Children of five and up want a robot that comes alive at a switch: it walks, its eyes light, it talks, and its head and arms move with its steps. We are a toy brand selling online and need a battery-powered walking toy warrior robot at a middle price. The character is armoured, with a blaster in its right fist and a claw for a left hand. Children will pose the arms, elbows, claw and head, also while it walks.

Most toys come back because something snapped in the post, jammed, or stopped after a child held the legs. The robot must therefore give way where a child forces it, and survive courier handling in its box. It is used indoors on tables and smooth floors.

The maker is a toy moulder with hand assembly. No mould may have more than one side slide, and no joint may need adjusting on the line.

| Target | Value |
|---|---|
| Yearly volume | 150,000 |
| Height, arms lowered | at most 280 mm |
| Mass with cells | at most 600 g |
| Supply | 4.5 V from replaceable AA cells, each up to 14.5 × 50.5 mm |
| Power, walking with light and sound | 2.2 W |
| Running time on one set | 3 h |
| Walking speed, fresh cells | at least 35 mm/s |
| Load held in the claw | 5 g |
| Arm posed forward from hanging | at least 90°, and stays there |
| Legs held, or head and arms turned, while running | no damage |
| Hand pressing down on the shoulders | 50 N, no damage |
| Push at either hand, any pose | 5 N, no damage |
| Safety | EN 71-1 and EN IEC 62115 |

**Design reasoning**

## What a child does to it

At the mass limit the robot weighs 0.6 × 9.81 = 5.9 N. Walking is a light load, and hands set the strength:

- A 50 N press puts 25 N on each leg.
- A 5 N push across the forearm, at a muzzle 127 mm down from the elbow, gives 5 × 0.127 = 0.64 N m at the elbow's stop.
- A held leg gets whatever the drive can deliver, so the drive needs a limit of its own.

## Walking without balancing

| Choice | Taken | Rejected, and why |
|---|---|---|
| Step | Feet stay down; one-way rollers turn each backward stroke into a step | Lifted feet: the soles end about 5 mm short of the centre line, so the robot would tip over a single foot |
| Ankle | A second link keeps the foot level | Rigid ankle: a 6.9° tilt over the 52 mm wheelbase lifts one roller 6 mm |
| Motors | One for legs, arms and head | A second 1.5 W motor breaks the 2.2 W limit |
| Reduction | Crown gear and three spur stages | One worm stage: a 104-tooth wheel of module 0.5 is 53 mm over its teeth, which leaves no room for gearbox walls in a waist about 54 mm deep inside |
| Cells | In a backpack | In the feet: the rollers fill them, and the supply leads would flex at every step |

A crank of 3 mm throw works in a slot 25 mm from the hip, so each leg swings asin(3/25) = 6.9° each way. With 91 mm from hip to ankle, a stroke is 2 × 91 × 0.12 = 21.8 mm. The two cranks stand 180° apart, which gives 43.7 mm per turn.

The rollers are 14 mm across and stand 1.5 mm below the sole. Their 30 ratchet teeth lie 1.5 mm apart at the tyre, and that is the most a stroke can lose. A pawl drops on the teeth by its weight, and a rib stops it 12° off them so that it falls back after the toy has been turned over. The cells sit about 36 mm behind the torso's middle, so a skid behind the heel roller, 0.5 mm off the floor, stops the robot rocking back.

## One motor for everything

A size 130 motor gives 1 mN m at 7,000 rpm. The stages 8:24, 10:30, 10:32 and 10:36 make 103.7:1, so the crank turns at 67.5 rpm. At 63% efficiency it gets 1 × 103.7 × 0.63 = 65 mN m.

| Load | Working | At the crank |
|---|---|---|
| Legs, friction a fifth of the weight | 1.2 N × 91/25 × 3 mm | 13 mN m |
| Two arms held level, about 43 mN m each (estimate) | 43/24 × 36/25 × 3, twice | 15 mN m |
| Head, at the 20 mN m where it slips (estimate) | 20/16.5 × 46/25 × 3 | 7 mN m |
| Sum | | 35 of 65 mN m |

A pin on each leg link, 36 mm above the hip, rocks a 24 mm arm lever by about 10°. A fork on the left link, 46 mm above the hip, turns a 16.5 mm neck lever by about 20°.

## Joints that give way

**Legs.** The output gear is loose on the crankshaft. A spring of 12 to 14 N presses its face teeth into a hub. At 5.25 mm mean radius, on flanks of 42° with friction of 0.2, it slips near 14 × 5.25 × 1.36 = 100 mN m. The spring stands on a shaft collar and the hub stops on a shoulder, so nothing needs adjusting. The crank pin then pushes with 100/3 = 33 N at mid-stroke and far more close to the ends; I size the links for 40 N, and the pin passes that once its lever arm falls below 100/40 = 2.5 mm. The model that follows still has rigid slots in the leg links; before release they must be sprung, so that they yield before 40 N, which may cost some stroke. The legs must then be held all along the stroke in a test, with the motor running.

**Shoulders.** Twenty-four face teeth under a spring click every 15°. They slip at about 0.11 to 0.18 N m (estimate), well above the 43 mN m of a level arm. A lug ends the travel at 115° forward and 35° back.

**Elbows, wrist and neck.** Squeezed rubber rings brake them. The head slips on its ring and stops at 40° each way.

**Claw.** A 1.5 N spring acts 5.3 mm from the jaw pivots, and the tips are 29 mm away: 1.5 × 5.3/29 = 0.27 N of grip. With friction of 0.3 on two faces that holds 0.16 N, against 0.05 N for 5 g.

## Hips that take a pressing hand

Two steel rods run through the gearbox and carry both legs. The foot's load lies 28 mm from the middle and the rod's bearing about 10.4 mm: 25 × 17.6 = 440 N mm. On 4 mm wire that is 440/6.28 = 70 MPa. With a foot at the back of its stroke, the press falls 15 mm ahead of its front ankle, as far as the two links are apart, so the front rod takes twice the load: 50 N and 140 MPa. The gears' 2 mm pins would see 560 MPa even at 25 N and bend. A 5 mm swell between the gearbox bosses traps each rod without a clip.

## Pieces, materials and processes

At 150,000 a year moulds pay for themselves. Shells are split into halves that open straight, with 1.6 mm walls and about 1° of draft. Only the back shell, the feet and the neck lever need a slide, one each.

| Pieces | Material | Process |
|---|---|---|
| Shells, links, gearbox, soles, jaws | ABS, coloured through; gearbox natural | Injection moulding |
| Feet, forearms, trims, neck post | ABS | Injection moulding, sprayed silver |
| Visor, belly lens, muzzle lens | Clear red PS | Injection moulding |
| Gears, cranks, clutch hub, rollers, pawls, shoulder shafts, levers, claw button | Acetal | Injection moulding |
| Tyres | Natural rubber | Press moulding |
| Crankshaft, hip rods, ankle pins | Steel C10C | Cold-formed from wire; crankshaft and ankle pins knurled, crankshaft flats ground |
| Battery contacts | Steel DC01, nickel plated | Stamping |
| Springs | Spring steel | Coiling |
| Board | FR4 | Etched and populated |

Acetal goes into the gears and the small sliding parts, and ABS where pieces are bonded or painted. The links and the gearbox are also ABS and run greased on steel. Bought parts are the motor, cells, speaker, slide switch, three LEDs, JST connectors, rubber rings, dowel pins, washers, cable ties and 52 screws.

## Power and leads

Three AA cells in series lie side by side in a bay of 44.3 × 54.9 mm. The switch breaks the positive lead. The board carries a polarity diode and a resettable fuse. Every pair of leads ends in a keyed plug. The head's leads run down a channel in the neck post, and the blaster's through the hollow right shoulder with 15 mm of slack in the chest and in the forearm.

## Assembly and repair

1. Build the drive in the right gearbox half, screw on the left half, and press on the cranks.
2. Stand the head in the gearbox and hang the finished legs on the rods.
3. Fit contacts, switch and board in the back shell, which lies open in a nest.
4. Lay in the drive, then the arms; plug in the leads.
5. Close the front with five screws, then add collar, cells and door.

The speaker and belly leads are about 100 mm long, so the front can lie beside the back while they are plugged in. For repair, four of the five screws are reached through the empty battery bay. Bonded trims and knee guards are not meant to come off.

## Check against the brief

| Target | Verdict |
|---|---|
| 150,000 a year, middle price | Processes suit it; not costed. 52 screws are much hand work |
| Height | Met: about 250 mm of the 280 mm allowed |
| Mass | Met: about 440 g with cells, by estimate, against 600 g |
| 4.5 V, AA cells | Met: three cells of 14.5 mm take 43.5 of the bay's 44.3 mm, and a length of 50.5 mm leaves 3.8 mm for the spring between the contacts |
| 2.2 W | To be tested. Motor 1.5 W, LEDs 0.14 W, speaker 4.5 V × 0.28 A × 40% on-time = 0.5 W: 2.1 W |
| 3 h | To be tested: 0.49 A × 3 h = 1.5 Ah, close to what an alkaline AA gives at that current |
| 35 mm/s | To be tested: (43.7 − 3) × 1.125 turns/s = 46 mm/s without tyre slip |
| 5 g in the claw | Met: grip is three times the need |
| Arm at 90° | Met: clicks at 105°, and the walking swing of 10° never takes it below 95°. The click holds at least 0.11 N m against the arm's 0.043 N m (estimates) |
| Held or turned while running | Not met for legs held near the end of a stroke, where the links get more than their 40 N. All else to be tested, and these ends above all |
| 50 N press | Rods met at 140 MPa with a foot back, as cold-drawn C10C yields near 300 MPa; plastic seats to be tested |
| 5 N at the hand | To be tested |
| Courier handling, EN 71-1, EN IEC 62115 | To be tested. The battery door has a captive screw |
| One slide a mould, no adjusting | Met: no mould has more than one, and fixed seats set the length of the clutch and shoulder springs |

Three compromises remain. The hanging claw clears the calf by only about 1 mm (estimate). This stays open: the play of shoulder, elbow and wrist must be summed against it before release, and the shoulder axis tilted beyond its 4.5° if the two can touch. The crown gear may back off its pinion by 0.1 mm before its boss stops it. The low soles confine the robot to smooth floors.

design.py (build123d, millimetres) builds the pieces and their assembly, and ends with product, the parts list, where each made piece names the folder of its shop programs. Part 1 of 4:

FILE: design.py
"""Android"New Power Warrior": a walking toy robot of moulded plastics with one motor, three lamps and a speaker."""

from functools import cache
from math import acos, asin, atan2, cos, degrees, hypot, pi, radians, sin, tan

from build123d import *


# The robot faces -y and its left is +x. A moulded half lies on its parting plane: u and v run in that plane, h along the pull.
WALL, RIB, DRAFT = 1.6, 1.2, 1
PLAY, BOND = 0.2, 0.1  # running clearance and glue line
TOP = 60  # higher than any half

# Axes, with the legs upright
LEAN = 5  # the torso leans forward about the line between the shoulders
SHOULDER = (0, 180)
SHOULDER_RISE, SHOULDER_SWEEP, SHOULDER_X = 4.5, 2.5, 35  # each shoulder axis points a little up and forward, from a point between its two bearings
HIP, ANKLE = (4, 120), (4, 29)
LINK_GAP = 15  # the levelling link hangs this far behind
CRANK, THROW = (11, 144), 3
ARM_PIN, NECK_FORK, NECK_LEVER = (0, 156), (1.2, 166), 16.5
LEG_X, THIGH_X, ARM_X, UPPER_ARM = 28, 25, 60, 29

CRANK_ANGLE = 55
DETENT, ELBOW = {"left": -15, "right": -60}, {"left": -74, "right": -1}

# Thread-forming screws of 2.3 mm: a well in one half takes the head, and its socket locates the boss of the other
SCREW_D, SCREW_HEAD, SCREW_SHORT, SCREW_LONG = 2.3, 4.4, 8, 12
PILOT, CLEARANCE, BOSS, WELL, TUBE, SOCKET, SEAT = 1.9, 2.6, 4.4, 4.9, 7.2, 0.8, 2.2
PIN, ROD, HIP_ROD_D, LEAD_IN = 2, 3, 4, 0.1  # steel pins and rods, and their chamfer as a share of the diameter
PEG = 1.8  # trims stand on pegs that are cemented in holes
STUD, STUD_CORE, STUD_LONG = 4, 1.8, 2  # the upper arms and the blaster hang on cored studs, which stand on ribbed bosses


def turned(point, angle, about=(0, 0)):
    u, v, a = point[0] - about[0], point[1] - about[1], radians(angle)
    return about[0] + u * cos(a) - v * sin(a), about[1] + u * sin(a) + v * cos(a)


def polar(about, radius, angle):
    return about[0] + radius * cos(radians(angle)), about[1] + radius * sin(radians(angle))


def bearing(a, b):
    return degrees(atan2(b[1] - a[1], b[0] - a[0]))


def flipped(points):
    return [(-p[0], *p[1:]) for p in points]


def both(half):
    """An outline that is symmetric about u = 0, from its right half."""
    return [*half, *flipped([p for p in half[::-1] if p[0]])]


def oblong(u0, u1, v0, v1, radius=0):
    return [(u0, v0, radius), (u1, v0, radius), (u1, v1, radius), (u0, v1, radius)]


def corners(points):
    """Each corner of an outline (u, v, radius) with the directions that arrive and leave."""
    spots = [Vector(p[0], p[1]) for p in points]
    for k, (spot, p) in enumerate(zip(spots, points)):
        yield spot, (spot - spots[k - 1]).normalized(), (spots[(k + 1) % len(spots)] - spot).normalized(), p[2] if len(p) > 2 else 0


def inset(points, by):
    hand = 1 if sum(a[0] * b[1] - a[1] * b[0] for a, b in zip(points, [*points[1:], points[0]])) > 0 else -1
    moved = []
    for spot, come, go, radius in corners(points):
        spot += Vector(0, 0, hand).cross(come + go) * (by / (1 + come.dot(go)))
        moved.append((spot.X, spot.Y, radius and max(radius - by * (1 if hand * come.cross(go).Z > 0 else -1), 0.3)))
    return moved


def outline(points, h=0):
    """The closed wire through the corners, each rounded by its radius."""
    runs = []
    for spot, come, go, radius in corners(points):
        spot, half = spot + Vector(0, 0, h), acos(max(-1, min(1, come.dot(go)))) / 2
        back = radius * tan(half)
        runs.append([spot - come * back, spot + (go - come).normalized() * (radius / cos(half) - radius), spot + go * back] if radius else [spot])
    edges = []
    for run, following in zip(runs, [*runs[1:], runs[0]]):
        edges += [Edge.make_three_point_arc(*run)] if len(run) > 1 else []
        edges += [Edge.make_line(run[-1], following[0])]
    return Wire(edges)


def pad(points, h0, h1, wall=0, edge=0, bevel=0, draft=DRAFT):
    """An outline drawn from h0 to h1 with draft, its far edge rounded or bevelled; with wall, the room inside it."""
    way, slope = (1 if h1 > h0 else -1), tan(radians(draft))
    h1, edge, bevel = h1 - way * wall, edge and max(edge - wall, 0.4), bevel and max(bevel - 0.6 * wall, 0.3)
    levels = [(h0, 0), *([(h1 - way * bevel, 0)] if bevel else []), (h1, bevel)]
    solid = Solid.make_loft([outline(inset(points, wall + more + slope * abs(h - h0)), h) for h, more in levels], ruled=True)
    return solid.fillet(edge, solid.faces().sort_by(Axis.Z)[-(way > 0)].edges()) if edge else solid


def plate(points, h0, h1):
    return Solid.extrude(Face(outline(points, h0)), (0, 0, h1 - h0))


def across(points, u0, u1):
    """A profile in (v, h), drawn straight along u."""
    return Plane.YZ * plate(points, u0, u1)


def along(points, v0, v1):
    """A profile in (u, h), drawn straight along v."""
    return Plane.XZ * plate(points, -v1, -v0)


def post(at, d, h0, h1, draft=0.6, tip=None):
    """A round pin of diameter d at h0 that narrows toward h1 (it widens if the draft is negative)."""
    tip, place = tip or d - 2 * abs(h1 - h0) * tan(radians(draft)), Plane((*at[:2], h0), x_dir=(0.8, 0.6, 0), z_dir=(0, 0, h1 - h0))
    return Solid.make_cone(d / 2, tip / 2, abs(h1 - h0), place) if tip != d else Solid.make_cylinder(d / 2, abs(h1 - h0), place)


def lathe(profile, at=(0, 0)):
    """A profile in (radius, h), revolved about the pull."""
    return Pos(*at[:2]) * Rot(0, 0, 37) * Solid.revolve(Face(Plane.XZ * outline(profile)), 360, Axis.Z)


def barrel(profile, u=0, h=0):
    """A profile in (radius, v), revolved about a line along v."""
    return Pos(u, 0, h) * Rot(0, 90, 0) * Solid.revolve(Face(outline(profile)), 360, Axis.Y)


def ball(u, v, h, radius):
    return Pos(u, v, h) * Rot(0, 90, 0) * Solid.make_sphere(radius)


def bullet(at, d, h0, h1, nose=None):
    """A pin with a rounded end, or with a pointed nose of that length."""
    r, tip = d / 2, d / 2 - 0.012 * (h1 - h0)
    return lathe([(0, h0), (r, h0), *([(tip, h1 - nose, 1.2 * r), (0.2 * r, h1, 0.2 * r)] if nose else [(tip, h1, 0.9 * tip)]), (0, h1)], at)


def band(points, width):
    """The outline of a narrow band along a line of corners."""
    sides = [[], []]
    for k, (spot, come, go, radius) in enumerate(corners(points)):
        come, go = (go if k == 0 else come), (come if k == len(points) - 1 else go)
        for side, way in zip(sides, (1, -1)):
            p = spot + Vector(0, 0, way).cross(come + go) * (width / 2 / (1 + come.dot(go)))
            side.append((p.X, p.Y, radius and radius - way * width / 2 * (1 if come.cross(go).Z > 0 else -1)))
    return sides[0] + sides[1][::-1]


def stroke(points, width, h0=0, h1=TOP):
    """The tool for a panel line."""
    return plate(band(points, width), h0, h1)


def peg(at, root, tip, d=PEG):
    """Its end is chamfered to find its hole."""
    way = 1 if tip > root else -1
    return lathe([(0, root), (d / 2 + 0.0105 * abs(tip - root), root), (d / 2, tip - way * 0.3), (d / 2 - 0.3, tip), (0, tip)], at)


def peg_hole(at, h0, h1, d=PEG):
    return post(at, d + 2 * BOND, h0, h1, 0)


def arch(v, u0, u1, high, shape, lean, shear):
    """One section of a hull. shape: how full it is (2 is an ellipse), or the two chamfers of a flat-sided one and the rise of the first."""
    place, middle, half = (lambda u, h: Vector(u, v + shear * h, h)), (u0 + u1) / 2, (u1 - u0) / 2
    if isinstance(shape, tuple):
        a, b, rise = (*shape, shape[0])[:3]
        return Wire.make_polygon([place(*p) for p in ((u0, -0.5), (u0 + lean * (high - rise), high - rise), (u0 + a, high), (u1 - b, high), (u1 - lean * (high - b), high - b), (u1, -0.5))])
    points = []
    for k in range(11):
        c, s = cos(k * pi / 10), sin(k * pi / 10)
        r = (abs(c) ** shape + s**shape) ** (-1 / shape)
        points.append(place(middle + (half - lean * high * r * s) * r * c, (high + 0.5) * r * s - 0.5))
    keel, ways = place(middle, -2), [Vector(-lean, way * shear, way) * (high * pi / 10) for way in (1, -1)]
    return Wire([Edge.make_spline(points, ways, parameters=list(range(11)), scale=False), Edge.make_line(points[-1], keel), Edge.make_line(keel, points[0])])


def hull(rows, wall=0, ruled=False):
    """A half body lofted along v through rows (v, u0, u1, height, shape); with wall, the room inside it, or a skin outside if negative."""
    sections, last = [], len(rows) - 1
    for k, (v, u0, u1, high, shape) in enumerate(rows):
        a, b = rows[max(k - 1, 0)], rows[min(k + 1, last)]
        slopes = [sign * (b[i] - a[i]) / (b[0] - a[0]) for i, sign in ((1, -1), (2, 1), (3, 1))]
        mean, end = sum(slopes) / 3, (k == 0) - (k == last)
        shift = wall * (end or mean / hypot(1, mean))
        grow = [s * shift - wall * hypot(1, s) for s in slopes]
        shape = tuple(max(c - 0.6 * wall, 0.6) for c in shape) if isinstance(shape, tuple) else shape
        sections.append(arch(v + shift, u0 - grow[0], u1 + grow[1], high + grow[2], shape, 0.025, end * tan(radians(DRAFT))))
    return Solid.make_loft(sections, ruled)


def centred(rows):
    """Rows (v, half width, height, shape) of a hull that is symmetric about u = 0."""
    return [(v, -half, half, high, shape) for v, half, high, shape in rows]


def even(rows, count=20):
    """Rows at even steps, on curves that pass through the given ones and never overshoot them."""
    steps = [hypot(b[0] - a[0], max(abs(q - p) for p, q in zip(a[1:4], b[1:4]))) for a, b in zip(rows, rows[1:])]
    rates = [[(q - p) / step for p, q in zip(a, b)] for a, b, step in zip(rows, rows[1:], steps)]
    slopes = [rates[0], *([2 * p * q / (p + q) if p * q > 0 else 0 for p, q in zip(a, b)] for a, b in zip(rates, rates[1:])), rates[-1]]
    spread = []
    for i in range(count):
        s, k = i * sum(steps) / (count - 1), 0
        while k < len(steps) - 1 and s > steps[k]:
            s, k = s - steps[k], k + 1
        t, step = s / steps[k], steps[k]
        spread.append(tuple((1 + 2 * t) * (1 - t) ** 2 * a + t * (1 - t) ** 2 * step * p + t * t * (3 - 2 * t) * b + t * t * (t - 1) * step * q for a, b, p, q in zip(rows[k], rows[k + 1], slopes[k], slopes[k + 1])))
    return spread


def dowel(d, length):
    with BuildPart() as piece:
        Cylinder(d / 2, length, align=(Align.CENTER, Align.CENTER, Align.MIN))
        chamfer(piece.edges().filter_by(GeomType.CIRCLE), d * LEAD_IN)
    return piece.part


def one(shapes):
    """The solid, or the solids, that a boolean leaves."""
    solids = [s for shape in (shapes if isinstance(shapes, list) else [shapes]) for s in shape.solids()]
    return solids[0] if len(solids) == 1 else Compound(solids)


def fused(first, *rest):
    for shape in rest:
        first = one(first.fuse(shape))
    return first


def less(first, *rest):
    return one(first.cut(*rest)) if rest else first


def common(first, second):
    return one(first.intersect(second))


def height(body, at):
    """How high the body stands over a point of the parting plane."""
    return max(p.Z for p, _ in body.find_intersection_points(Axis((at[0] + 0.01, at[1], 0), (0, 0, 1))))


def pilot(at, mouth, floor):
    """The hole in which a screw forms its thread."""
    return post(at, PILOT, mouth - (0.5 if floor > mouth else -0.5), floor, 0.55)


def web(profile, u, thick=RIB):
    """A rib with a profile in (v, h), that is so thick at the parting and grows toward the wall."""
    return common(across(profile, u - thick, u + thick), pad(oblong(u - thick / 2, u + thick / 2, -300, 300), -TOP / 10, TOP, draft=-0.55))


def rib(u, v0, v1, thick=RIB):
    return pad(oblong(u - thick / 2, u + thick / 2, v0, v1), -1, TOP, draft=-0.6)


def cut(*tools):
    add(list(tools), mode=Mode.SUBTRACT)


def hollow(room, ribs=(), wells=(), bosses=()):
    """Cores the half out to its room, and leaves ribs, screw wells and screw bosses standing. A screw is (u, v, how far from the parting the two meet, toward its head)."""
    split(bisect_by=Plane.XY)
    stands = [(s, TUBE, s[2]) for s in wells] + [(s, BOSS, -s[2] - SOCKET) for s in bosses]
    cut(less(room, *ribs, *[post(s, d, foot, TOP, -0.6) for s, d, foot in stands]))
    if proud := [post(s, d, foot, 0, -0.6) for s, d, foot in stands if foot < 0]:
        add(proud)
    holes = [lathe([(0, s[2] - 1), (BOSS / 2 + 0.1, s[2] - 1), (BOSS / 2 + 0.1, s[2] + SOCKET), (CLEARANCE / 2, s[2] + SOCKET), (CLEARANCE / 2, s[2] + SEAT),
                    (WELL / 2, s[2] + SEAT), (WELL / 2 + 0.0105 * (TOP - s[2]), TOP), (0, TOP)], s) for s in wells]
    if holes := holes + [pilot(s, -s[2] - SOCKET, min(height(room, s) - 0.3, 11 - s[2])) for s in bosses]:
        cut(*holes)


def studs(room, places, seat):
    """Sets a stud on each boss that ends at the seat, and cores both out down to the wall."""
    add([peg(at, seat, seat - STUD_LONG, STUD) for at in places])
    cut(*[post(at, STUD_CORE, seat - STUD_LONG - 0.1, height(room, at) - 0.3) for at in places])


def other_side(half):
    return one(half).mirror(Plane.XY)


def other_hand(piece):
    return one(piece).mirror(Plane.YZ)


# ---------------------------------------------------------------- Legs: u is y, v is z, h runs across the robot
REAR_HIP, REAR_ANKLE = (HIP[0] + LINK_GAP, HIP[1]), (ANKLE[0] + LINK_GAP, ANKLE[1])
LINK_T, LINK_HUB, HIP_HUB, HUB_REACH, ANKLE_HUB = 3, 6.4, 8, 12, 6
LINK_WIDE, FLANGE_T, FLANGE_HIGH, SPINE_T, SPINE_HIGH = 7.4, 1.7, 8.8, 2.2, 5.2  # against side loads the leg link is a channel, and the levelling link a T
THIGH = [(-10, 68, 7), (19.5, 68, 7), (21.3, 137, 16.5), (-13.3, 137, 16.5)]
THIGH_PANEL = [(-3, 86, 2), (5, 86, 2), (7, 95, 8), (15, 103, 10), (15, 131, 10), (-7, 131, 10)]
THIGH_HIGH, THIGH_EDGE = {"outer": 15, "inner": 7.4}, {"outer": 6, "inner": 3.5}
LOBE_R, LOBE_HIGH = 11, 7
HIP_SCREW, THIGH_SCREW = (HIP[0], HIP[1] - 5.5, FLANGE_HIGH + PLAY), (-3.8, 80, 2)
SHIN_ROWS = [(14, -21.5, 31, 16.6, (2.5, 9)), (25, -21.8, 31, 16.8, (2.5, 9)), (36, -21, 30.5, 16.5, (2.5, 9)), (46, -18, 28, 15.3, (2.5, 8)), (56, -16.6, 25, 14.3, (2.5, 7, 3)),
             (66, -18.3, 23.5, 14, (4.5, 5, 8)), (76, -21.3, 23, 14, (7, 4, 11)), (87, -22.3, 23, 14, (7.5, 4, 11)), (97, -21, 23, 12.6, (6.5, 4, 9)), (105.5, -17.5, 23, 8, (4, 4, 4.5))]
SHIN_SIDE = [(-30, 37), (-19, 35.5), (-9.5, 26.5, 10), (-2.5, 18.4, 9), (12.5, 18.4, 9), (17, 33.5, 5), (30, 39), (45, 40), (45, 89), (24, 87), (8, 82.5, 20), (-12, 81), (-14, 92), (-30, 92)]
CALF, CALF_R, CALF_LONG, CALF_RIBS = (16, 62), 20, 28, (54, 62, 70)
ANKLE_BOSS, ANKLE_BOSS_HIGH, ANKLE_DISH = 16, 20.5, 10
ANKLE_LINE, SHIN_TAB = [(-5.5, 32), (-6.5, 45.5, 4), (1, 44.5, 4), (6, 38.5)], oblong(-30, -10, 33, 41)
SHIN_SCREWS = [(-10, 48, 3), (23.5, 61.2, 0)]
KNEE_SIDE = [(-30, 62), (-16, 63.5), (-9, 68.3), (1.4, 67.8, 6.5), (1.4, 82, 6.5), (-7.5, 81.5, 2), (-10.5, 96, 20), (-13, 110), (-30, 110)]
KNEE_WINDOW, KNEE_SILL = [(-27, 68.5), (-13.6, 69.5, 1.5), (-14, 91, 1.5), (-27, 92)], 4.2
KNEE_VENT = [(-17, 69.6), (-14.2, 70.2), (-14.6, 90.4), (-20.5, 90.9), (-20.8, 85), (-19.8, 76.5)]
KNEE_RIBS, KNEE_PIVOT, KNEE_SCREW = (73.8, 78.1, 82.4, 86.7), (-4.8, 74.8), (-15.8, 97, 0)


def thigh_body(side, wall=0):
    lobe = lathe([(0, -0.5), (LOBE_R - wall, -0.5), (LOBE_R - wall - 0.15, LOBE_HIGH - wall, 3 - wall), (0, LOBE_HIGH - wall)], REAR_HIP)
    return fused(pad(THIGH, -0.5, THIGH_HIGH[side], wall, edge=THIGH_EDGE[side]), lobe)


def thigh_openings(side):
    """Where the links leave the thigh."""
    if side == "outer":
        return [pad(oblong(-0.7, 15.2, 64, 75), -1, FLANGE_HIGH + 0.3, draft=3)]
    return [pad(oblong(-1.5, 17, 64, 75), -1, LINK_T + 0.3, draft=3), pad(oblong(0.5, 14.5, 128, 141), -1, LINK_T + 0.3, draft=3)]


@cache
def thigh(side):
    with BuildPart() as half:
        add(thigh_body(side))
        if side == "outer":
            add(pad(THIGH_PANEL, THIGH_HIGH[side] - 1, THIGH_HIGH[side] + 0.7, bevel=0.6))
            hollow(thigh_body(side, WALL), wells=[HIP_SCREW, THIGH_SCREW])
        else:
            hollow(thigh_body(side, WALL), bosses=[THIGH_SCREW])
            swing, r = LINK_GAP * THROW / 25, HIP_HUB / 2 + 0.5
            cut(post(HIP, HIP_HUB + 0.3, LINK_T, TOP, 0), plate(oblong(REAR_HIP[0] - r, REAR_HIP[0] + r, HIP[1] - swing - r, HIP[1] + swing + r, r - 0.1), LINK_T, TOP))
        cut(*thigh_openings(side))
    return half.part


def make_left_thigh_outer():
    return thigh("outer")


def make_left_thigh_inner():
    return other_side(thigh("inner"))


def make_right_thigh_outer():
    return other_side(thigh("outer"))


def make_right_thigh_inner():
    return thigh("inner")


@cache
def shin_hull(wall=0):
    return hull(SHIN_ROWS, wall)


def calf(wall=0):
    oval = Edge.make_ellipse(CALF_LONG - wall, CALF_R - wall, start_angle=0, end_angle=180)
    solid = Solid.revolve(Face(Wire([oval, Edge.make_line(oval @ 1, oval @ 0)])), 360, Axis.X)
    return Pos(*CALF) * Rot(0, 0, 90) * Rot(-90, 0, 0) * solid


@cache
def shin_body(wall=0):
    r, high = ANKLE_BOSS / 2 - wall, ANKLE_BOSS_HIGH - wall
    boss = lathe([(0, 10), (r + 0.6, 10), (r - 0.4, high, 0.5), (ANKLE_DISH / 2, high), (ANKLE_DISH / 2 - 0.2, high - 1.3), (0, high - 1)] if not wall else [(0, 10), (r + 0.4, 10), (r - 0.3, high - 1.2), (0, high - 1.2)], ANKLE)
    return fused(shin_hull(wall), calf(wall), boss)


def shin_side():
    return pad(inset(SHIN_SIDE, 0.15), -5, 30, draft=-2)


def knee_window():
    return pad(KNEE_WINDOW, KNEE_SILL, 30, draft=-0.6)


def calf_rib(v):
    r = CALF_R * (1 - ((v - CALF[1]) / CALF_LONG) ** 2) ** 0.5
    path = Edge.make_three_point_arc(*[(CALF[0] + (r - sink) * sin(radians(a)), v + rise, (r - sink) * cos(radians(a))) for a, rise, sink in ((8, -1.5, 0.2), (40, 0, 0.3), (72, 1, 1.6))])
    return [Solid.sweep(Face(Wire.make_circle(1.4, Plane(path @ 0, z_dir=path % 0))), Wire([path])), Pos(path @ 0) * Rot(20, 0, 0) * Solid.make_sphere(1.55)]


@cache
def shin_skin():
    with BuildPart() as skin:
        add(shin_body())
        add([shape for v in CALF_RIBS for shape in calf_rib(v)])
        cut(less(stroke(ANKLE_LINE, 0.6), shin_hull(0.25)))
        add(common(pad(SHIN_TAB, -0.4, 3.6), shin_hull(-0.6)))
        gaps = [pad(oblong(-30, -10, v - 0.55, v + 0.55), -1, 20, draft=-0.6) for v in KNEE_RIBS]
        add(less(common(pad(KNEE_VENT, 2, 20, draft=0.6), shin_hull(-1)), *gaps))
    return skin.part


@cache
def shin(side):
    with BuildPart() as half:
        add(shin_skin())
        hollow(shin_body(WALL), **{"wells" if side == "inner" else "bosses": shin_screws(side)})
        add(shin_side(), mode=Mode.INTERSECT)
    return half.part


def shin_screws(side):
    """The front screw clamps the leg link between its well and its boss."""
    front, rear = SHIN_SCREWS
    return [(*front[:2], front[2] + (LINK_T if side == "inner" else 0)), rear]


def make_left_shin_outer():
    return shin("outer")


def make_left_shin_inner():
    return other_side(shin("inner"))


def make_right_shin_outer():
    return other_side(shin("outer"))


def make_right_shin_inner():
    return shin("inner")


def knee_side():
    return pad(KNEE_SIDE, -1, 30, draft=-2)


@cache
def knee_guard(side):
    with BuildPart() as half:
        add(shin_hull(-WALL))
        add(common(pad(oblong(-30, 0, 99, 112), -0.5, 3.2), shin_hull(-WALL - 0.8)))
        add(post(KNEE_PIVOT, 8.5, 15, 16.3, 10))
        cut(lathe([(2.9, 16), (3.4, 16), (3.4, 17), (2.9, 17)], KNEE_PIVOT))
        hollow(shin_hull(-BOND), **{"wells" if side == "inner" else "bosses": [KNEE_SCREW]})
        add(knee_side(), mode=Mode.INTERSECT)
        cut(knee_window())
    return half.part


def make_left_knee_guard_outer():
    return knee_guard("outer")


def make_left_knee_guard_inner():
    return other_side(knee_guard("inner"))


def make_right_knee_guard_outer():
    return other_side(knee_guard("outer"))


def make_right_knee_guard_inner():
    return knee_guard("inner")


def bar(points, width, h0=0, h1=LINK_T):
    """A flat link through the points, with round ends."""
    with BuildSketch(Plane.XY.offset(h0), mode=Mode.PRIVATE) as shape:
        for a, b in zip(points, points[1:]):
            with Locations(((a[0] + b[0]) / 2, (a[1] + b[1]) / 2)):
                SlotCenterToCenter(hypot(b[0] - a[0], b[1] - a[1]), width, rotation=bearing(a, b))
    return Solid.extrude(shape.sketch.face(), (0, 0, h1 - h0))


def link_hubs(hip, ankle, high):
    """h is 0 on the link's outer face. The hip hub reaches in to the gearbox, and out to cap the rod; the ankle hub reaches out across the foot."""
    add([post(hip, HIP_HUB, -LINK_T, -HUB_REACH), post(hip, HIP_HUB, -LINK_T, high), post(ankle, LINK_HUB, -0.5, 2 * ANKLE_HUB - LINK_T)])
    r, mouth, floor = HIP_ROD_D / 2 + 0.175, -HUB_REACH, high - WALL
    cut(lathe([(0, mouth - 0.1), (r + 0.4, mouth - 0.1), (r, mouth + 0.4), (r - 0.009 * (floor - mouth), floor), (0, floor)], hip), post(ankle, PIN + 0.3, 2 * ANKLE_HUB - LINK_T + 0.1, -LINK_T - 0.1, 0.5))


CRANK_PIN, ARM_PIN_D, FORK_GAP, FORK_REACH = 3, 3, 4.2, 10.5


def leg_link(neck):
    """Hangs on the front rod; the crank works in its slot, and its head rocks the arm lever."""
    ends = [polar(CRANK, way * (THROW + 0.3), bearing(HIP, CRANK)) for way in (-1, 1)]
    with BuildPart() as link:
        add([bar([ANKLE, HIP], LINK_WIDE, -LINK_T, 0), bar([HIP, ends[0]], 8.4, -LINK_T, 0), bar(ends, 9, -LINK_T, 0), bar([ends[1], ARM_PIN], 7.6, -LINK_T, 0)])
        add(plate([(0.5, 86), (6, 86), (6, HIP[1]), (8, 134), (4.7, 136), (-3.2, HIP[1], 12)], -LINK_T, 0))  # widest where a held leg bends it most
        add(bar([SHIN_SCREWS[0], (ANKLE[0], SHIN_SCREWS[0][1])], 7.2, -LINK_T, 0))
        edge = LINK_WIDE / 2
        add([pad(oblong(*sorted((HIP[0] + way * (edge - FLANGE_T), HIP[0] + way * edge)), ANKLE[1], HIP[1]), 0, FLANGE_HIGH, draft=0.6) for way in (1, -1)])
        add([pad(oblong(HIP[0] - edge + 0.5, HIP[0] + edge - 0.5, *span), 0, FLANGE_HIGH, draft=0.6) for span in ((HIP_SCREW[1] - 1.4, HIP[1] - 2), (89, 90.4), (59, 60.4))])
        add([post(HIP_SCREW, BOSS, -0.5, HIP_SCREW[2] + SOCKET, tip=BOSS - 0.1), post(ARM_PIN, ARM_PIN_D, -0.5, 3.1), post(SHIN_SCREWS[0], BOSS, -LINK_T + 0.5, -LINK_T - SOCKET, 0)])
        if neck:
            add(bar([ARM_PIN, (NECK_FORK[0], NECK_FORK[1] - 2.5)], 7.4, -LINK_T, 0))
            add(plate(oblong(NECK_FORK[0] - 5, NECK_FORK[0] + 5, NECK_FORK[1] - 4, NECK_FORK[1] + 2, 0.5), -LINK_T, 0))
            add([pad(oblong(*sorted((NECK_FORK[0] + way * (FORK_GAP / 2 - 0.05), NECK_FORK[0] + way * 4.8)), NECK_FORK[1] - 3.5, NECK_FORK[1] + 1.7), -1, -FORK_REACH, draft=0.55) for way in (1, -1)])
            cut(plate(oblong(-10, 12, NECK_FORK[1] - 3, NECK_FORK[1] + 5), -0.6, 1))  # clears the arm lever
        link_hubs(HIP, ANKLE, FLANGE_HIGH)
        cut(bar(ends, CRANK_PIN + PLAY, -LINK_T - 1, 1), pilot(HIP_SCREW, HIP_SCREW[2] + SOCKET, -2), post(SHIN_SCREWS[0], CLEARANCE, -5, 1, 0), post(SHIN_SCREWS[0], BOSS + 0.2, -SOCKET, 1, 0))
    return link.part


def make_left_leg_link():
    return leg_link(neck=True)


def make_right_leg_link():
    return other_side(leg_link(neck=False))


def make_left_levelling_link():
    """As long as the leg link, and cranked forward to pass inside the thigh."""
    line = [REAR_HIP, (12.5, 110), (12.5, 56), (REAR_ANKLE[0], 42), REAR_ANKLE]
    with BuildPart() as link:
        add([bar(line, 5.6, -LINK_T, 0), pad(band(line, SPINE_T), -0.5, SPINE_HIGH, draft=0.6)])
        add(post(REAR_ANKLE, 7, -LINK_T, 0, 0))
        link_hubs(REAR_HIP, REAR_ANKLE, SPINE_HIGH)
    return link.part


def make_right_levelling_link():
    return other_side(make_left_levelling_link())


# ---------------------------------------------------------------- Feet: u is x, v is y, h is z above the top of the sole
SOLE_TOP, SOLE_LOW = 7, 1.5
FOOT = both([(0, -46.5), (19.5, -45, 9), (22, -13, 2), (17.5, -10.5), (17.5, 10.5), (19.5, 12, 1), (18.5, 38.5, 10), (0, 39)])
SOLE_BLOCKS = [both([(0, -47.8), (20.6, -46.3, 10), (23.2, -11, 3)]), both([(20.7, 11, 2.5), (19.7, 39.8, 11), (0, 40.3)])]
DECK, LUGS = 10.3, [(21, -32.5), (22, -20.5), (19.3, 20), (18.6, 30)]
TOE = [(-42.5, 0), (-42.5, 11), (-36, 25, 22), (-24.5, 28.8), (-21.5, 23), (-13, 23), (-3, 10), (-3, 0)]
TOE_HALF, TOWER_HALF, VENT_HALF = 13.3, 10, 5.5
TOWER = [(-18, 0), (-18, 25, 8), (-12, 31, 4), (2, 31), (24, 27.5), (24, 0)]
HEEL, HEEL_R, HEEL_HIGH = (0, 24), 11.8, 27.4
LINK_WELL = oblong(-ANKLE_HUB - 0.15, ANKLE_HUB + 0.15, -1.5, 24, 0.5)
ROLLERS, ROLLER_D, PAWL_PIVOT = (-31, 21), 14, (7.5, 6)
PAWL_LIFT, PAWL_KEEPER, KEEPER_H = 12, (1.5, 2.7), 9.5  # a rib across each cage stops the pawl so many degrees off its teeth, far short of its dead centre at 77
CHEEK_X, CHEEK_T, AXLE, ANKLE_PIN = 7.65, 2.9, 16, 18
HEEL_SKID, SKID_LOW = oblong(-8, 8, 37.3, 38.9, 0.5), 0.5  # keeps it from rocking back over its rollers
TYRE_ROOM = 7.7  # from the heel roller's axle to the sole's wall ahead of it, for the stretched tyre and its play
SOLE_SCREWS = [(15.5, -18, 0), (-15.5, -18, 0), (0, 34.3, 0)]


def toe_cap(wall=0, half=TOE_HALF):
    profile = inset([(v, h or -3, *r) for v, h, *r in TOE], wall)
    return common(across(profile, -20, 20), pad(oblong(-half, half, -60, 20), -0.5, 40, max(wall, 0), draft=2.5 if half == TOE_HALF else 0.6))


def foot_body(wall=0):
    tower = common(across(inset([(v, h or -3, *r) for v, h, *r in TOWER], wall), -20, 20), pad(oblong(-TOWER_HALF - 0.4, TOWER_HALF + 0.4, -17, HEEL[1] - 0.5), -0.5, 40, wall))
    heel = lathe([(0, -0.5), (HEEL_R + 0.5 - wall, -0.5), (HEEL_R - 0.5 - wall, HEEL_HIGH - wall, 11 - wall), (0, HEEL_HIGH - wall)], HEEL)
    return fused(pad(FOOT, -0.5, DECK, wall, bevel=1.6, draft=5), toe_cap(wall), tower, heel)


def cheek(roller, root):
    """The side of a roller's cage. Sole and upper meet on a line through the axle and the pawl's pin."""
    line = [(roller - 5, 0), (roller + 2.6, 0), (roller + 4.4, PAWL_PIVOT[1]), (roller + 11, PAWL_PIVOT[1])]
    return [*line, (roller + 11.35, root), (roller - 5.35, root)]


def axle_seats():
    return [Plane.YZ * post(at, PIN + 0.1, -AXLE / 2 - 0.1, AXLE / 2 + 0.1, 0) for v in ROLLERS for at in ((v, 0), (v + PAWL_PIVOT[0], PAWL_PIVOT[1]))]


def ankle_holes():
    """From the inner side, blind at the outer."""
    return [Plane.YZ * post((v, z - SOLE_TOP), PIN - 0.02, -40, ANKLE_PIN / 2 - 0.5, 0) for v, z in (ANKLE, REAR_ANKLE)]


def link_well():
    return pad(LINK_WELL, ANKLE[1] - SOLE_TOP - 4.5, 40, draft=-0.55)


@cache
def make_left_foot():
    with BuildPart() as foot:
        add(foot_body())
        add([bullet((u - 0.6, v), 4, -0.5, 4.6) for u, v in LUGS])
        vent = less(common(toe_cap(-0.7, VENT_HALF + 1.4), pad(oblong(-9, 9, -36.5, -25), 12, 40, draft=0.6)), pad(oblong(-VENT_HALF, VENT_HALF, -35.2, -20), 11, 40, draft=-0.6))
        add([vent, *[common(toe_cap(-0.35, VENT_HALF), pad(oblong(*sorted((side * 0.25, side * 9)), -50, -36), DECK - 0.5, 40, draft=0.6)) for side in (1, -1)]])
        add([across([(v - 0.7, h - 1.5), (v - 0.65, h + 0.6), (v + 1.4, h + 0.5), (v + 1.4, h - 0.8)], -VENT_HALF - 0.5, VENT_HALF + 0.5) for v, h in ((-33.4, 24.2), (-31.1, 25.9), (-28.8, 27.1), (-26.5, 28.1))])
        cheeks = [web(cheek(v, 30), side * CHEEK_X, CHEEK_T) for v in ROLLERS for side in (1, -1)]
        lugs = [pad(oblong(side * 5, side * 12, v - 2.2, v + 2.2), z - SOLE_TOP - 3.5, 40, draft=-0.6) for v, z in (ANKLE, REAR_ANKLE) for side in (1, -1)]
        keepers = [pad(oblong(-CHEEK_X, CHEEK_X, v + PAWL_KEEPER[0], v + PAWL_KEEPER[1]), KEEPER_H, 40, draft=-0.55) for v in ROLLERS]
        hollow(foot_body(WALL), cheeks + lugs + keepers, bosses=SOLE_SCREWS)
        cut(link_well(), *axle_seats(), *ankle_holes())
    return foot.part


def make_right_foot():
    return other_hand(make_left_foot())


def sole_rooms(wall):
    return [pad(inset(block, 1.1), -1, SOLE_TOP - SOLE_LOW, wall, draft=3) for block in SOLE_BLOCKS]


def roller_windows():
    return [pad(oblong(-ROLLER_HALF, ROLLER_HALF, v - 6.8, v + 6.8), 2, 7, draft=0) for v in ROLLERS]


def tyre_relief():
    return pad(oblong(-ROLLER_HALF, ROLLER_HALF, ROLLERS[1] - TYRE_ROOM, ROLLERS[1]), -1, SOLE_TOP - SOLE_LOW - WALL)


@cache
def make_left_sole():
    """Drawn upside down, with h toward the floor, and then turned over."""
    with BuildPart() as sole:
        add([pad(block, -0.5, SOLE_TOP - SOLE_LOW, bevel=0.8, draft=3) for block in SOLE_BLOCKS])
        add([post((u, v), 6, -0.5, SOLE_TOP - SOLE_LOW - 0.3, 4) for u, v in LUGS])
        add(pad(HEEL_SKID, SOLE_TOP - SOLE_LOW - 0.5, SOLE_TOP - SKID_LOW, draft=3))
        hollow(Compound(sole_rooms(WALL)), wells=SOLE_SCREWS)
        add(pad(oblong(-15.5, 15.5, -12.2, 12.2), 0, -WALL))  # closes the arch, inside the upper
        add([web([(y, -z) for y, z in cheek(v, -4.5)], side * CHEEK_X, CHEEK_T) for v in ROLLERS for side in (1, -1)])
        cut(tyre_relief())
        cut(*roller_windows(), *[other_side(seat) for seat in axle_seats()])
        mirror(about=Plane.XY, mode=Mode.REPLACE)
    return sole.part


def make_right_sole():
    return other_hand(make_left_sole())


RATCHET_D, RATCHET_TEETH, RATCHET_DEEP, TYRE_SEAT, TYRE_WIDE, ROLLER_HALF = 12, 30, 0.6, 10.4, 7, 5.9
RATCHET_FACE, TYRE_BORE = (2.4, 5), 10  # the tyre is stretched on


def make_ankle_pin():
    """Knurled at its lower end, which goes in last."""
    return dowel(PIN, ANKLE_PIN)


def make_roller():
    """Its ratchet has teeth 1.5 mm apart at the tyre."""
    pitch, low, floor, high = 360 / RATCHET_TEETH, RATCHET_FACE[0] - TYRE_WIDE - 0.6, RATCHET_FACE[0] + 0.8, RATCHET_FACE[0] + 1.2
    teeth = [p for k in range(RATCHET_TEETH) for p in (polar((0, 0), RATCHET_D / 2 - RATCHET_DEEP, k * pitch), polar((0, 0), RATCHET_D / 2, k * pitch), polar((0, 0), RATCHET_D / 2, k * pitch + 1.5))]
    with BuildPart() as roller:
        add(plate(teeth, *RATCHET_FACE))
        add(lathe([(0, ROLLER_HALF), (2, ROLLER_HALF), (2.1, high), (TYRE_SEAT / 2, high), (TYRE_SEAT / 2 - 0.1, low), (4, low), (3.85, floor), (2.25, floor), (2.1, -ROLLER_HALF), (0, -ROLLER_HALF)]))
        cut(post((0, 0), 7.7, 2, floor, 0) - post((0, 0), 4.5, 2, floor, 0), post((0, 0), PIN + 0.35, -ROLLER_HALF - 0.1, ROLLER_HALF + 0.1, 0.5))
    return roller.part


def make_tyre():
    with BuildPart() as tyre:
        add(lathe([(TYRE_BORE / 2, 0), (ROLLER_D / 2, 0, 0.6), (ROLLER_D / 2, TYRE_WIDE, 0.6), (TYRE_BORE / 2, TYRE_WIDE)]))
    return tyre.part


PAWL_TIP = polar((0, 0), RATCHET_D / 2 - RATCHET_DEEP + 0.12, 82)


def make_pawl():
    """Drops on the ratchet by its weight from under its keeper rib, and jams when the foot is pushed back."""
    u, v = PAWL_TIP[0] - PAWL_PIVOT[0], PAWL_TIP[1] - PAWL_PIVOT[1]
    with BuildPart() as pawl:
        add(lathe([(0, -ROLLER_HALF), (2, -ROLLER_HALF), (2.15, RATCHET_FACE[0]), (2.15, RATCHET_FACE[1]), (2, ROLLER_HALF), (0, ROLLER_HALF)]))
        add(plate([(u, v), (u + 1.1, v + 0.45), (0, -1.2), (0, 1.8), (u + 0.8, v + 3, 0.6)], *RATCHET_FACE))
        cut(post((0, 0), PIN + 0.35, -ROLLER_HALF - 0.1, ROLLER_HALF + 0.1, 0.5))
    return pawl.part


# ---------------------------------------------------------------- Torso: u is x, v is z, h is -y in front and +y behind, all leaning with it
def upright(point):
    """A place (y, z) of the standing robot, in the leaning torso."""
    return turned(point, -LEAN, SHOULDER)


NECK_V, CHEST_HALF = 203, 40.1
CHEST_ROWS = centred([(154, 30.5, 27, 2.6), (161, 35, 31.5, 2.6), (168, 39, 34.3, 2.5), (175, 41.2, 35.6, 2.4), (182, 41.8, 35.2, 2.25), (189, 40.6, 32.3, 2.2), (194.5, 37.5, 28, 2.2), (199, 33, 22, 2.3), (NECK_V, 26.5, 12.5, 2.5)])
BACK_ROWS = [(*row[:3], deep, 3) for row, deep in zip(CHEST_ROWS, (22, 24.5, 26, 26.8, 27, 26.8, 26, 24.8, 22.5))]
CHEST_EDGE = both([(0, 171.3), (11.5, 171, 8), (17, 159.5, 5), (27, 159.5, 12), (34, 160.8), (CHEST_HALF, 160.8), (CHEST_HALF, 210)])
CHEST_LINES = [both([(0, 178.3), (20, 178.6, 60), (38.6, 181.9)])[1:], both([(0, 184), (21, 184.5, 50), (37.2, 191)])[1:]]
CHEST_SLOTS, CHEST_RIVETS = [(180.8, 5), (175.3, 9.5)], [(26, 168.4), (33, 169), (29, 164)]
THROAT, THROAT_FLOOR = both([(0, 188.8), (12.5, 189.6, 13), (20, 208)]), 8
BELLY_ROWS = centred([(98, 8, 15, 2.6), (101, 13.3, 22.5, 2.8), (107, 16.2, 27.3, 2.9), (115, 16.9, 28.6, 3), (123, 17.6, 28.7, 2.8), (129.5, 21, 28.5, 2.3), (135, 28, 28.4, 1.9), (140, 32.6, 28.5, 1.8),
                      (145, 31.6, 28.9, 1.85), (153, 31.8, 30, 1.9), (162, 32.3, 31.3, 1.9), (176, 32.3, 31.3, 2)])
WAIST_ROWS = [(*row[:3], deep, full) for row, (deep, full) in zip(BELLY_ROWS, ((12, 2.6), (18, 2.8), (23.2, 3), (26.4, 3.6), (27.6, 3.4), (28.3, 3), (28.3, 2.8), (27, 3), (25, 3.2), (23.3, 3), (22, 2.8), (22, 2.8)))]
STUDS, STUD_D, NUB = [(28.8, 154.7, 19), (28.5, 146.3, 17.5)], 5.8, both([(2.1, 92.5, 1.6), (2.2, 99.2)])
BELLY_LINE = [(23, 158), (18.8, 150.5), (22.5, 142.5)]
LENS = both([(0, 125.5), (9, 127), (14.2, 139.5), (9.7, 156)])
LENS_FRAME = both([(0, 120), (7.5, 122.3), (11, 127), (16.8, 139.5), (11.8, 155.5), (14, 160.3), (7, 158.3)])
OVAL, OVAL_RIM = both([(0, 162.6), (7, 162.9, 9), (12, 167, 0.6), (7, 170.4, 9), (0, 170.7)]), both([(0, 159), (8, 159.3, 10), (13.6, 165), (11, 168)])
LENS_PIPE, LENS_RIBS, LENS_TABS, LENS_SKIRT = 5, range(132, 153, 2), oblong(-20, 20, 140, 150), 1.2  # the lens comes from inside, and its two tabs lie behind the belly
FRAME_PEGS, OVAL_PEGS = [(side * u, v) for u, v in ((6.3, 124), (11, 157.4)) for side in (1, -1)], [(5, 166.7), (-5, 166.7)]
PACK, PACK_HIGH, BAY_FLOOR = oblong(-24.3, 24.3, 138.5, NECK_V - 0.3, 1.5), 45, 28.7
BAY = oblong(-22.15, 22.15, 145.7, 200.6)  # three AA cells of 14.5 x 50.5
MISSILES, HOSES = [(25.2, v) for v in (192, 183.5, 175)], [(24.8, 141), (24.8, 145.8)]
TORSO_SCREWS = [(19.3, 191.5, -12), (-19.3, 191.5, -12), (17.5, 155, -12), (-17.5, 155, -12), (0, 106, -14)]
BELLY_SCREWS, BELLY_SEAT = [(17.5, 167.5), (-17.5, 167.5)], 21.6
JOURNAL, SHOULDER_RIB, NECK_D = 16, 29, 7
SHOULDER_SAG = 1  # the half bores rise so much more than the shaft, so that the arm's weight takes up their play and the claw hangs clear of the calf
JOURNAL_DRAFT, BORE_FLARE = 0.55, 15  # the half bores follow the shaft's draft, and those of the back open out to let it in
SPEAKER, SPEAKER_D, SPEAKER_T, SPEAKER_H = (0, 178), 27, 4.5, 25
BELLY_LAMP = (0, 125, 23.4)
BOARD, BOARD_SIZE, BOARD_H, BOARD_SCREW = (0, 180.5), (30, 28), 20, 11.5  # it stands on end, so that its sockets lie on both sides of the neck post
BOARD_SCREWS = [(BOARD[0], BOARD[1] + side * BOARD_SCREW) for side in (1, -1)]
NECK_LUG, NECK_LUG_HALF, NECK_TURN = oblong(-10, 10, 196.6, 199.5), 3.3, 40  # the bar on the neck post meets two ribs of the back so many degrees to each side
SWITCH_BOX, SWITCH_BOX_HIGH = oblong(-14, 14, 129.3, 145, 3.5), 42
SWITCH, SWITCH_H, SWITCH_TRAVEL, DOOR_SCREW = (0, 135), SWITCH_BOX_HIGH - WALL, 2.2, (0, 142)
SWITCH_BODY, SWITCH_SCREW = (12.7, 6.6, 6.4), 8.75  # a clamp on two bosses holds the switch against the wall
SWITCH_SCREWS, SWITCH_BACK = [(side * SWITCH_SCREW, SWITCH[1]) for side in (1, -1)], SWITCH_H - SWITCH_BODY[2]
CELL_D, CELL_LONG, CELL_PITCH, CONTACT_T, CONTACT_HIGH = 14.3, 50.3, 14.7, 0.3, 12
SINGLE_WIDE, DOUBLE_WIDE = 12, 26
DOOR_TABS = (-CELL_PITCH / 2, CELL_PITCH / 2)
DOOR_SCREW_LONG, WAIST_D, WAIST_LONG = 10, 1.5, 4  # the captive screw is driven through the door, and then turns in it on a waist


@cache
def chest_hull(wall=0):
    return hull(CHEST_ROWS, wall)


@cache
def belly_hull(wall=0):
    return hull(even(BELLY_ROWS), wall)


def shoulder_ribs():
    return [rib(side * SHOULDER_RIB, SHOULDER[1] - 11.5, NECK_V, 1.3) for side in (1, -1)]


def shoulder_stops():
    """Two ribs in the back, above and below each shoulder shaft: its lug meets their ends."""
    return [pad(oblong(*sorted((side * SHOULDER_RIB, side * 45)), *sorted((SHOULDER[1] + way * 8.9, SHOULDER[1] + way * 11.1))), -1, TOP, draft=-0.55) for side in (1, -1) for way in (1, -1)]


def neck_stops():
    """Two ribs under the roof of the back, whose ends stop the head."""
    u, deep = turned((NECK_LUG[1][0], NECK_LUG_HALF), NECK_TURN)
    return [pad(oblong(side * u - 0.9, side * u + 0.9, NECK_LUG[0][1], NECK_V), deep, TOP, draft=-0.55) for side in (1, -1)]


def axle_notches(front):
    """Half bores for the shoulder shafts and the neck post."""
    rise, sweep = tan(radians(SHOULDER_RISE + SHOULDER_SAG)), tan(radians(SHOULDER_SWEEP if front else -SHOULDER_SWEEP))
    r, span = (JOURNAL + PLAY) / 2, (ARM_X + ARMOUR_HUB + WALL - SHOULDER_X, -9)
    apex = r / sin(radians(BORE_FLARE))
    mouth = (apex + 1) * tan(radians(BORE_FLARE))
    bore = post((0, 0), 2 * r, *span, JOURNAL_DRAFT) if front else pad([(-1, -mouth), (apex, 0, r), (-1, mouth)], *span, draft=JOURNAL_DRAFT)
    bores = [Plane((side * SHOULDER_X, SHOULDER[1], 0), x_dir=(-sweep * side, 0, 1), z_dir=(side, rise, sweep)) * bore for side in (1, -1)]
    return [*bores, barrel(oblong(0, (NECK_D + PLAY) / 2, NECK_V - 4, NECK_V + 6))]


def hip_notches(front):
    """Room for the thighs, and slots for the links' hubs."""
    rods = [upright(HIP), upright(REAR_HIP)]
    sweep = [(137.6, -1), (137.3, 9, 14), (125, 20.5, 12), (92, 21.5), (92, -1)] if front else [(137.6, -1), (137, 13, 14), (131.5, 27, 9), (104, 28.5), (92, 28), (92, -1)]
    r, low = HIP_HUB / 2 + 0.3, rods[0][1] if front else rods[1][1]
    deep = (-rods[0][0] if front else rods[1][0]) + r + 0.3
    lean = (deep + 1) * tan(radians(3))
    slot = [(rods[0][1] + r + lean, -1), (rods[0][1] + r, deep, r - 0.3), (low - r, deep, r - 0.3), (low - r - lean, -1)]
    right = [common(across(sweep, 15, 50), pad(oblong(17.1, 60, 80, 150), -1, TOP, draft=0.6)), across(slot, 13.4, 19)]
    return right + [other_hand(tool) for tool in right]


def hip_walls():
    """Close the torso beside the thighs."""
    return [rib(side * 16.2, 124, 137.2, 1.3) for side in (1, -1)]


def gearbox_cradle(front):
    """Ribs that hold the gearbox at its sides, top and bottom, and ribs that keep the leg links on their rods."""
    reach, half = (-GEARBOX[0][0] if front else GEARBOX[2][0]), GEARBOX_HALF + 0.1
    low, high = GEARBOX[1][1] - 0.1, (GEARBOX[-1][1] if front else GEARBOX[3][1]) + 0.1
    ribs = [web([(low - 4, reach - 8), (low - 0.1, reach - 8), (low, reach), (low + 8, reach), (low + 8.6, TOP), (low - 4.6, TOP)], u) for u in (-7.5, 7.5)]
    level = 160 if front else 151
    side = [(7.6, reach), (half, reach), (half + 0.1, reach - 4), (half + 3, reach - 4), (half + 3.4, TOP), (7.2, TOP)]
    ribs += [common(along(points, level - 2, level + 2), pad(oblong(-40, 40, level - 0.55, level + 0.55), 0, TOP, draft=-0.55)) for points in (side, flipped(side))]
    if not front:
        ribs += [web([(high + 2.4, reach - 6), (high + 5, reach - 6), (high + 5.6, TOP), (level - 0.6, TOP), (level, reach), (high, reach)], u) for u in (-7.5, 7.5)]
    return ribs + [rib(side * (THIGH_X + 0.9), 141.5, 149) for side in (1, -1)]


def chest_body(wall=0):
    return common(chest_hull(wall), pad(CHEST_EDGE, -1, TOP, wall))


def throat_window():
    return pad(THROAT, THROAT_FLOOR, TOP, draft=-2)


def chest_slots():
    return [plate(oblong(-half, half, v - 0.65, v + 0.65, 0.6), 28, TOP) for v, half in CHEST_SLOTS]

def make_chest():
    with BuildPart() as chest:
        add(chest_body())
        add([ball(side * u, v, height(chest_hull(), (u, v)) - 0.7, 1.8) for u, v in CHEST_RIVETS for side in (1, -1)])
        cut(*[less(stroke(line[1::-1] + line[:1:-1], 0.5, 8), chest_hull(0.22)) for line in CHEST_LINES])
        seats = [pad(oblong(side * 11.5, side * 15.3, SPEAKER[1] - 1, SPEAKER[1] + 2), SPEAKER_H - 3, TOP, draft=-0.6) for side in (1, -1)]
        hollow(chest_body(WALL), [*shoulder_ribs(), *seats, *[post(s, BOSS, 18, TOP, -0.6) for s in BELLY_SCREWS]], bosses=TORSO_SCREWS[:2])
        cut(common(belly_hull(-BOND), plate(both([(45, 150), (45, 165), (26.5, 165.5), (24, 177)]), -1, TOP)), throat_window(), *axle_notches(True), *chest_slots(), post(SPEAKER, SPEAKER_D + 0.1, 15, SPEAKER_H, 0), *[pilot(s, 20, 30.3) for s in BELLY_SCREWS])
    return chest.part


def throat_edge():
    return pad(both([(0, 187), (14.5, 187.6, 13), (18, 197), (22, 199.3), (23.5, 208)]), THROAT_FLOOR - 1, TOP, draft=-1)


def make_throat_plate():
    with BuildPart() as throat:
        add(chest_hull(WALL + BOND))
        cut(chest_hull(WALL + 1.35))
        add(throat_edge(), mode=Mode.INTERSECT)
        cut(*[post(s, BOSS + 1, 0, TOP, -0.6) for s in TORSO_SCREWS[:2]])
    return throat.part


def belly_body(wall=0):
    studs = [bullet((side * u, v), STUD_D - 2 * wall, -0.5, high - wall) for u, v, high in STUDS for side in (1, -1)]
    return fused(belly_hull(wall), *studs)


def belly_top():
    """The plate is open at the top, and its corners clear the arm levers."""
    return pad(both([(0, 85), (45, 85), (45, 162.5), (25.5, 163), (22.5, 171.3)]), -1, TOP, draft=-3)


def lens_window():
    return plate(LENS, 20, TOP)


def make_belly_plate():
    with BuildPart() as belly:
        add(belly_body())
        add(pad(NUB, -0.5, 9, bevel=0.8))
        add(common(pad(OVAL_RIM, 20, TOP), belly_hull(-0.9)))
        cut(*[less(stroke(line, 0.5, 8), belly_hull(0.22)) for line in (BELLY_LINE, flipped(BELLY_LINE), [(0, 119), (0, 100.5)])])
        shelf = pad(oblong(-3.5, 3.5, BELLY_LAMP[1] - 1.4, BELLY_LAMP[1] - BOND), BELLY_LAMP[2] - 2, TOP, draft=-0.6)
        seats = [post(s, 6, BELLY_SEAT, TOP, -0.6) for s in BELLY_SCREWS]
        hollow(belly_body(WALL), [*gearbox_cradle(True), *hip_walls(), shelf, *seats], bosses=TORSO_SCREWS[2:])
        add(belly_top(), mode=Mode.INTERSECT)
        cut(*[peg_hole(at, 24, TOP) for at in FRAME_PEGS + OVAL_PEGS])
        cut(*hip_notches(True), lens_window(), *[post(s, CLEARANCE, 0, TOP, 0) for s in BELLY_SCREWS], pad(oblong(-0.7, 0.7, 122, 126), 20, BELLY_LAMP[2] + 1.7))
    return belly.part


def skin(points, inner, outer):
    """A plate that lies on the belly and follows it."""
    return less(common(pad(points, 15, TOP, draft=0), belly_hull(-outer)), belly_hull(-inner))


def belly_pegs(places, root):
    """Pegs from a trim that lies so far off the belly, through its wall."""
    return [peg(at, height(belly_hull(), at) + root, height(belly_hull(), at) - WALL - 0.8) for at in places]


def lens_room(wall):
    return fused(belly_hull(WALL + BOND + wall), common(pad(inset(LENS, BOND + wall), 15, TOP, draft=0.55), belly_hull(wall - 1.3)))


def make_belly_lens():
    with BuildPart() as lens:
        add(common(pad(inset(LENS, BOND), 20, TOP, draft=0.55), belly_hull(-1.3)))
        flutes = [oblong(*sorted((side * (LENS_PIPE + 1.8), side * 15)), v - 0.35, v + 0.35) for v in LENS_RIBS for side in (1, -1)] + [oblong(-2.4, 2.4, v - 0.35, v + 0.35) for v in LENS_RIBS[-4:]]
        cut(less(Compound([plate(points, 20, TOP) for points in flutes]), belly_hull(-1.05)))
        add(common(belly_hull(-1.8), Compound([pad(oblong(u - 1.2, u + 1.2, *span, 1), 28.3, TOP, draft=0) for u in (-LENS_PIPE, LENS_PIPE) for span in ((129, 134), (134.6, 146), (146.6, 154))])))
        add(common(common(plate(inset(LENS, -1.4), 15, TOP), plate(LENS_TABS, 15, TOP)), belly_hull(WALL + BOND)))
        cut(lens_room(LENS_SKIRT))
    return lens.part


def make_lens_frame():
    with BuildPart() as frame:
        add(skin(LENS_FRAME, BOND, 1.9))
        cut(plate(LENS, 15, TOP))
        add(belly_pegs(FRAME_PEGS, 1))
    return frame.part


def make_oval_trim():
    with BuildPart() as trim:
        add(skin(inset(OVAL, 0.2), 0.9 + BOND, 2.2))
        add(belly_pegs(OVAL_PEGS, 1.6))
    return trim.part


def back_body(wall=0):
    upper = common(hull(BACK_ROWS, wall), pad(oblong(-CHEST_HALF, CHEST_HALF, 160.8, 210), -1, TOP, wall))
    waist = hull(even(WAIST_ROWS), wall)
    pack = pad(PACK, 12, PACK_HIGH, wall + 0.2 * bool(wall), draft=0.6) if not wall else pad(oblong(-22.5, 22.5, 140.2, 147), 12, PACK_HIGH - WALL - wall, draft=0.6)
    body = fused(upper, waist, pack, pad(SWITCH_BOX, 13, SWITCH_BOX_HIGH, wall, edge=1.5, draft=0.6), *([pad(oblong(-22.4, 22.4, 141, 200.8), 11, BAY_FLOOR - wall, draft=0.6)] if wall else []))
    return less(body, pad(inset(BAY, -wall), BAY_FLOOR - wall, TOP, draft=-0.6))


def door_recess():
    return pad(oblong(-22.3, 22.3, 130, 150), PACK_HIGH - WALL, TOP, draft=-0.6)


def tab_slots():
    return [along(oblong(u - 2.2, u + 2.2, PACK_HIGH - 3.1, PACK_HIGH - WALL + 0.05), 199, 230) for u in DOOR_TABS]


def switch_window():
    return plate(oblong(-3.5, 3.5, SWITCH[1] - 2.25, SWITCH[1] + 2.25), SWITCH_H - 1, TOP)


def contact_places():
    """Each contact: the middle of its plate (u, v), its width, and the way it faces."""
    low, high = BAY[0][1], BAY[2][1]
    return [(-CELL_PITCH / 2, high, DOUBLE_WIDE, -1), (CELL_PITCH, high, SINGLE_WIDE, -1), (-CELL_PITCH, low, SINGLE_WIDE, 1), (CELL_PITCH / 2, low, DOUBLE_WIDE, 1)]


def contact_guides():
    """Ribs at the ends of the bay, with slots in which the barbs of the contacts bite."""
    guides = []
    for end in (contact_places()[:2], contact_places()[2:]):
        (_, v, _, way), edges = end[0], [-22.9, *[u + side * (wide / 2 - 0.9) for u, _, wide, _ in end for side in (-1, 1)], 22.9]
        slots = [plate(oblong(u - wide / 2, u + wide / 2, *sorted((v - way * 0.01, v + way * CONTACT_T))), BAY_FLOOR, TOP) for u, _, wide, _ in end]
        guides += [less(pad(oblong(a, b, *sorted((v - way * 0.7, v + way * 1.3))), BAY_FLOOR - 0.2, BAY_FLOOR + 3, draft=0.55), *slots) for a, b in zip(edges[::2], edges[1::2])]
    return guides


def tag_holes():
    return [plate(oblong(u - 1.7, u + 1.7, *sorted((v - way * 0.2, v + way * 1))), BAY_FLOOR - 3, BAY_FLOOR + 0.01) for u, v, wide, way in contact_places() if wide == SINGLE_WIDE]


def collar_notches():
    return [pad(oblong(u - 1.05, u + 1.05, NECK_V - 2.3, NECK_V + 3), -1, 3, draft=1) for u in (-COLLAR_PEG, COLLAR_PEG)]


def make_back_shell():
    with BuildPart() as back:
        add(back_body())
        add([bullet((side * u, v), 4.2, 12, 38) for u, v in MISSILES for side in (1, -1)])
        add([bullet((side * u, v), 3.6, 12, 36) for u, v in HOSES for side in (1, -1)])
        add(pad(NUB, -0.5, 2.5, bevel=0.8))
        posts = [*[post(at, BOSS, BOARD_H, TOP, -0.6) for at in BOARD_SCREWS], *[post(at, BOSS, SWITCH_BACK, TOP, -0.6) for at in SWITCH_SCREWS]]
        posts += [pad(oblong(-2.4, 2.4, DOOR_SCREW[1] - 2.5, BAY[0][1]), PACK_HIGH - DOOR_SCREW_LONG - 2, TOP, draft=-0.6)]
        hollow(back_body(WALL), [*shoulder_ribs(), *shoulder_stops(), *neck_stops(), *gearbox_cradle(False), *hip_walls(), *posts], wells=TORSO_SCREWS)
        add(contact_guides())
        cut(*axle_notches(False), *hip_notches(False), door_recess(), *tab_slots(), switch_window(), *tag_holes(), *collar_notches())
        cut(post(DOOR_SCREW, CLEARANCE, PACK_HIGH - WAIST_LONG, TOP, 0), pilot(DOOR_SCREW, PACK_HIGH - WAIST_LONG, PACK_HIGH - DOOR_SCREW_LONG - 0.8))
        cut(*[pilot(at, BOARD_H, BAY_FLOOR - 1.3) for at in BOARD_SCREWS], *[pilot(at, SWITCH_BACK, SWITCH_H + 0.5) for at in SWITCH_SCREWS])
        mirror(about=Plane.XY, mode=Mode.REPLACE)
    return back.part


def make_switch_clamp():
    """h is 0 on the back of the switch, whose pins pass through its slot."""
    with BuildPart() as clamp:
        add(plate(oblong(-SWITCH_SCREW - 3, SWITCH_SCREW + 3, -3.5, 3.5, 2), 0, WALL))
        cut(plate(oblong(-5.7, 5.7, -1.1, 1.1, 0.5), -1, 3), *[post((side * SWITCH_SCREW, 0), CLEARANCE, -1, 3, 0) for side in (1, -1)])
    return clamp.part


def make_battery_door():
    """h is 0 on its inner face. Two tabs slide under the top of the backpack, and a screw holds its foot."""
    with BuildPart() as door:
        add(plate(oblong(-22.1, 22.1, PACK[0][1] + 0.6, BAY[2][1], 0.5), 0, WALL))
        add([plate(oblong(u - 2, u + 2, BAY[2][1] - 2.5, BAY[2][1] + 1.6), -1.35, 0) for u in DOOR_TABS])
        cut(post(DOOR_SCREW, PILOT, -1, 3, 0), *[peg_hole(at, -1, 3) for at in TANK_PEGS])
    return door.part


TANK_R, TANK_U, TANK_V, TANK_RIBS = 8, 7, (161, 200), range(187, 198, 2)
TANK_PEGS = [(u, v) for u in (-TANK_U, TANK_U) for v in (170, 193)]


def tanks(wall=0):
    (low, high), r = TANK_V, TANK_R - wall
    ribs = [] if wall else [p for v in TANK_RIBS for p in ((r, v - 0.7), (r - 0.45, v), (r, v + 0.7))]
    return fused(*[barrel([(0, low + wall), (r, low + wall + 0.6, 4 - wall), *ribs, (r, high - wall - 0.8, 0.8), (0, high - wall)], u, -0.3) for u in (-TANK_U, TANK_U)])


def make_backpack_tanks():
    with BuildPart() as piece:
        add(tanks())
        hollow(tanks(WALL), [post(at, 2.8, 0, TOP, -0.6) for at in TANK_PEGS])
        add([peg(at, 0, 0.1 - WALL) for at in TANK_PEGS])
    return piece.part


COLLAR_R, COLLAR_T, COLLAR_HIGH, COLLAR_PEG, COLLAR_TEETH = 28.5, 2.6, 14.5, 25.7, range(15, 166, 10)
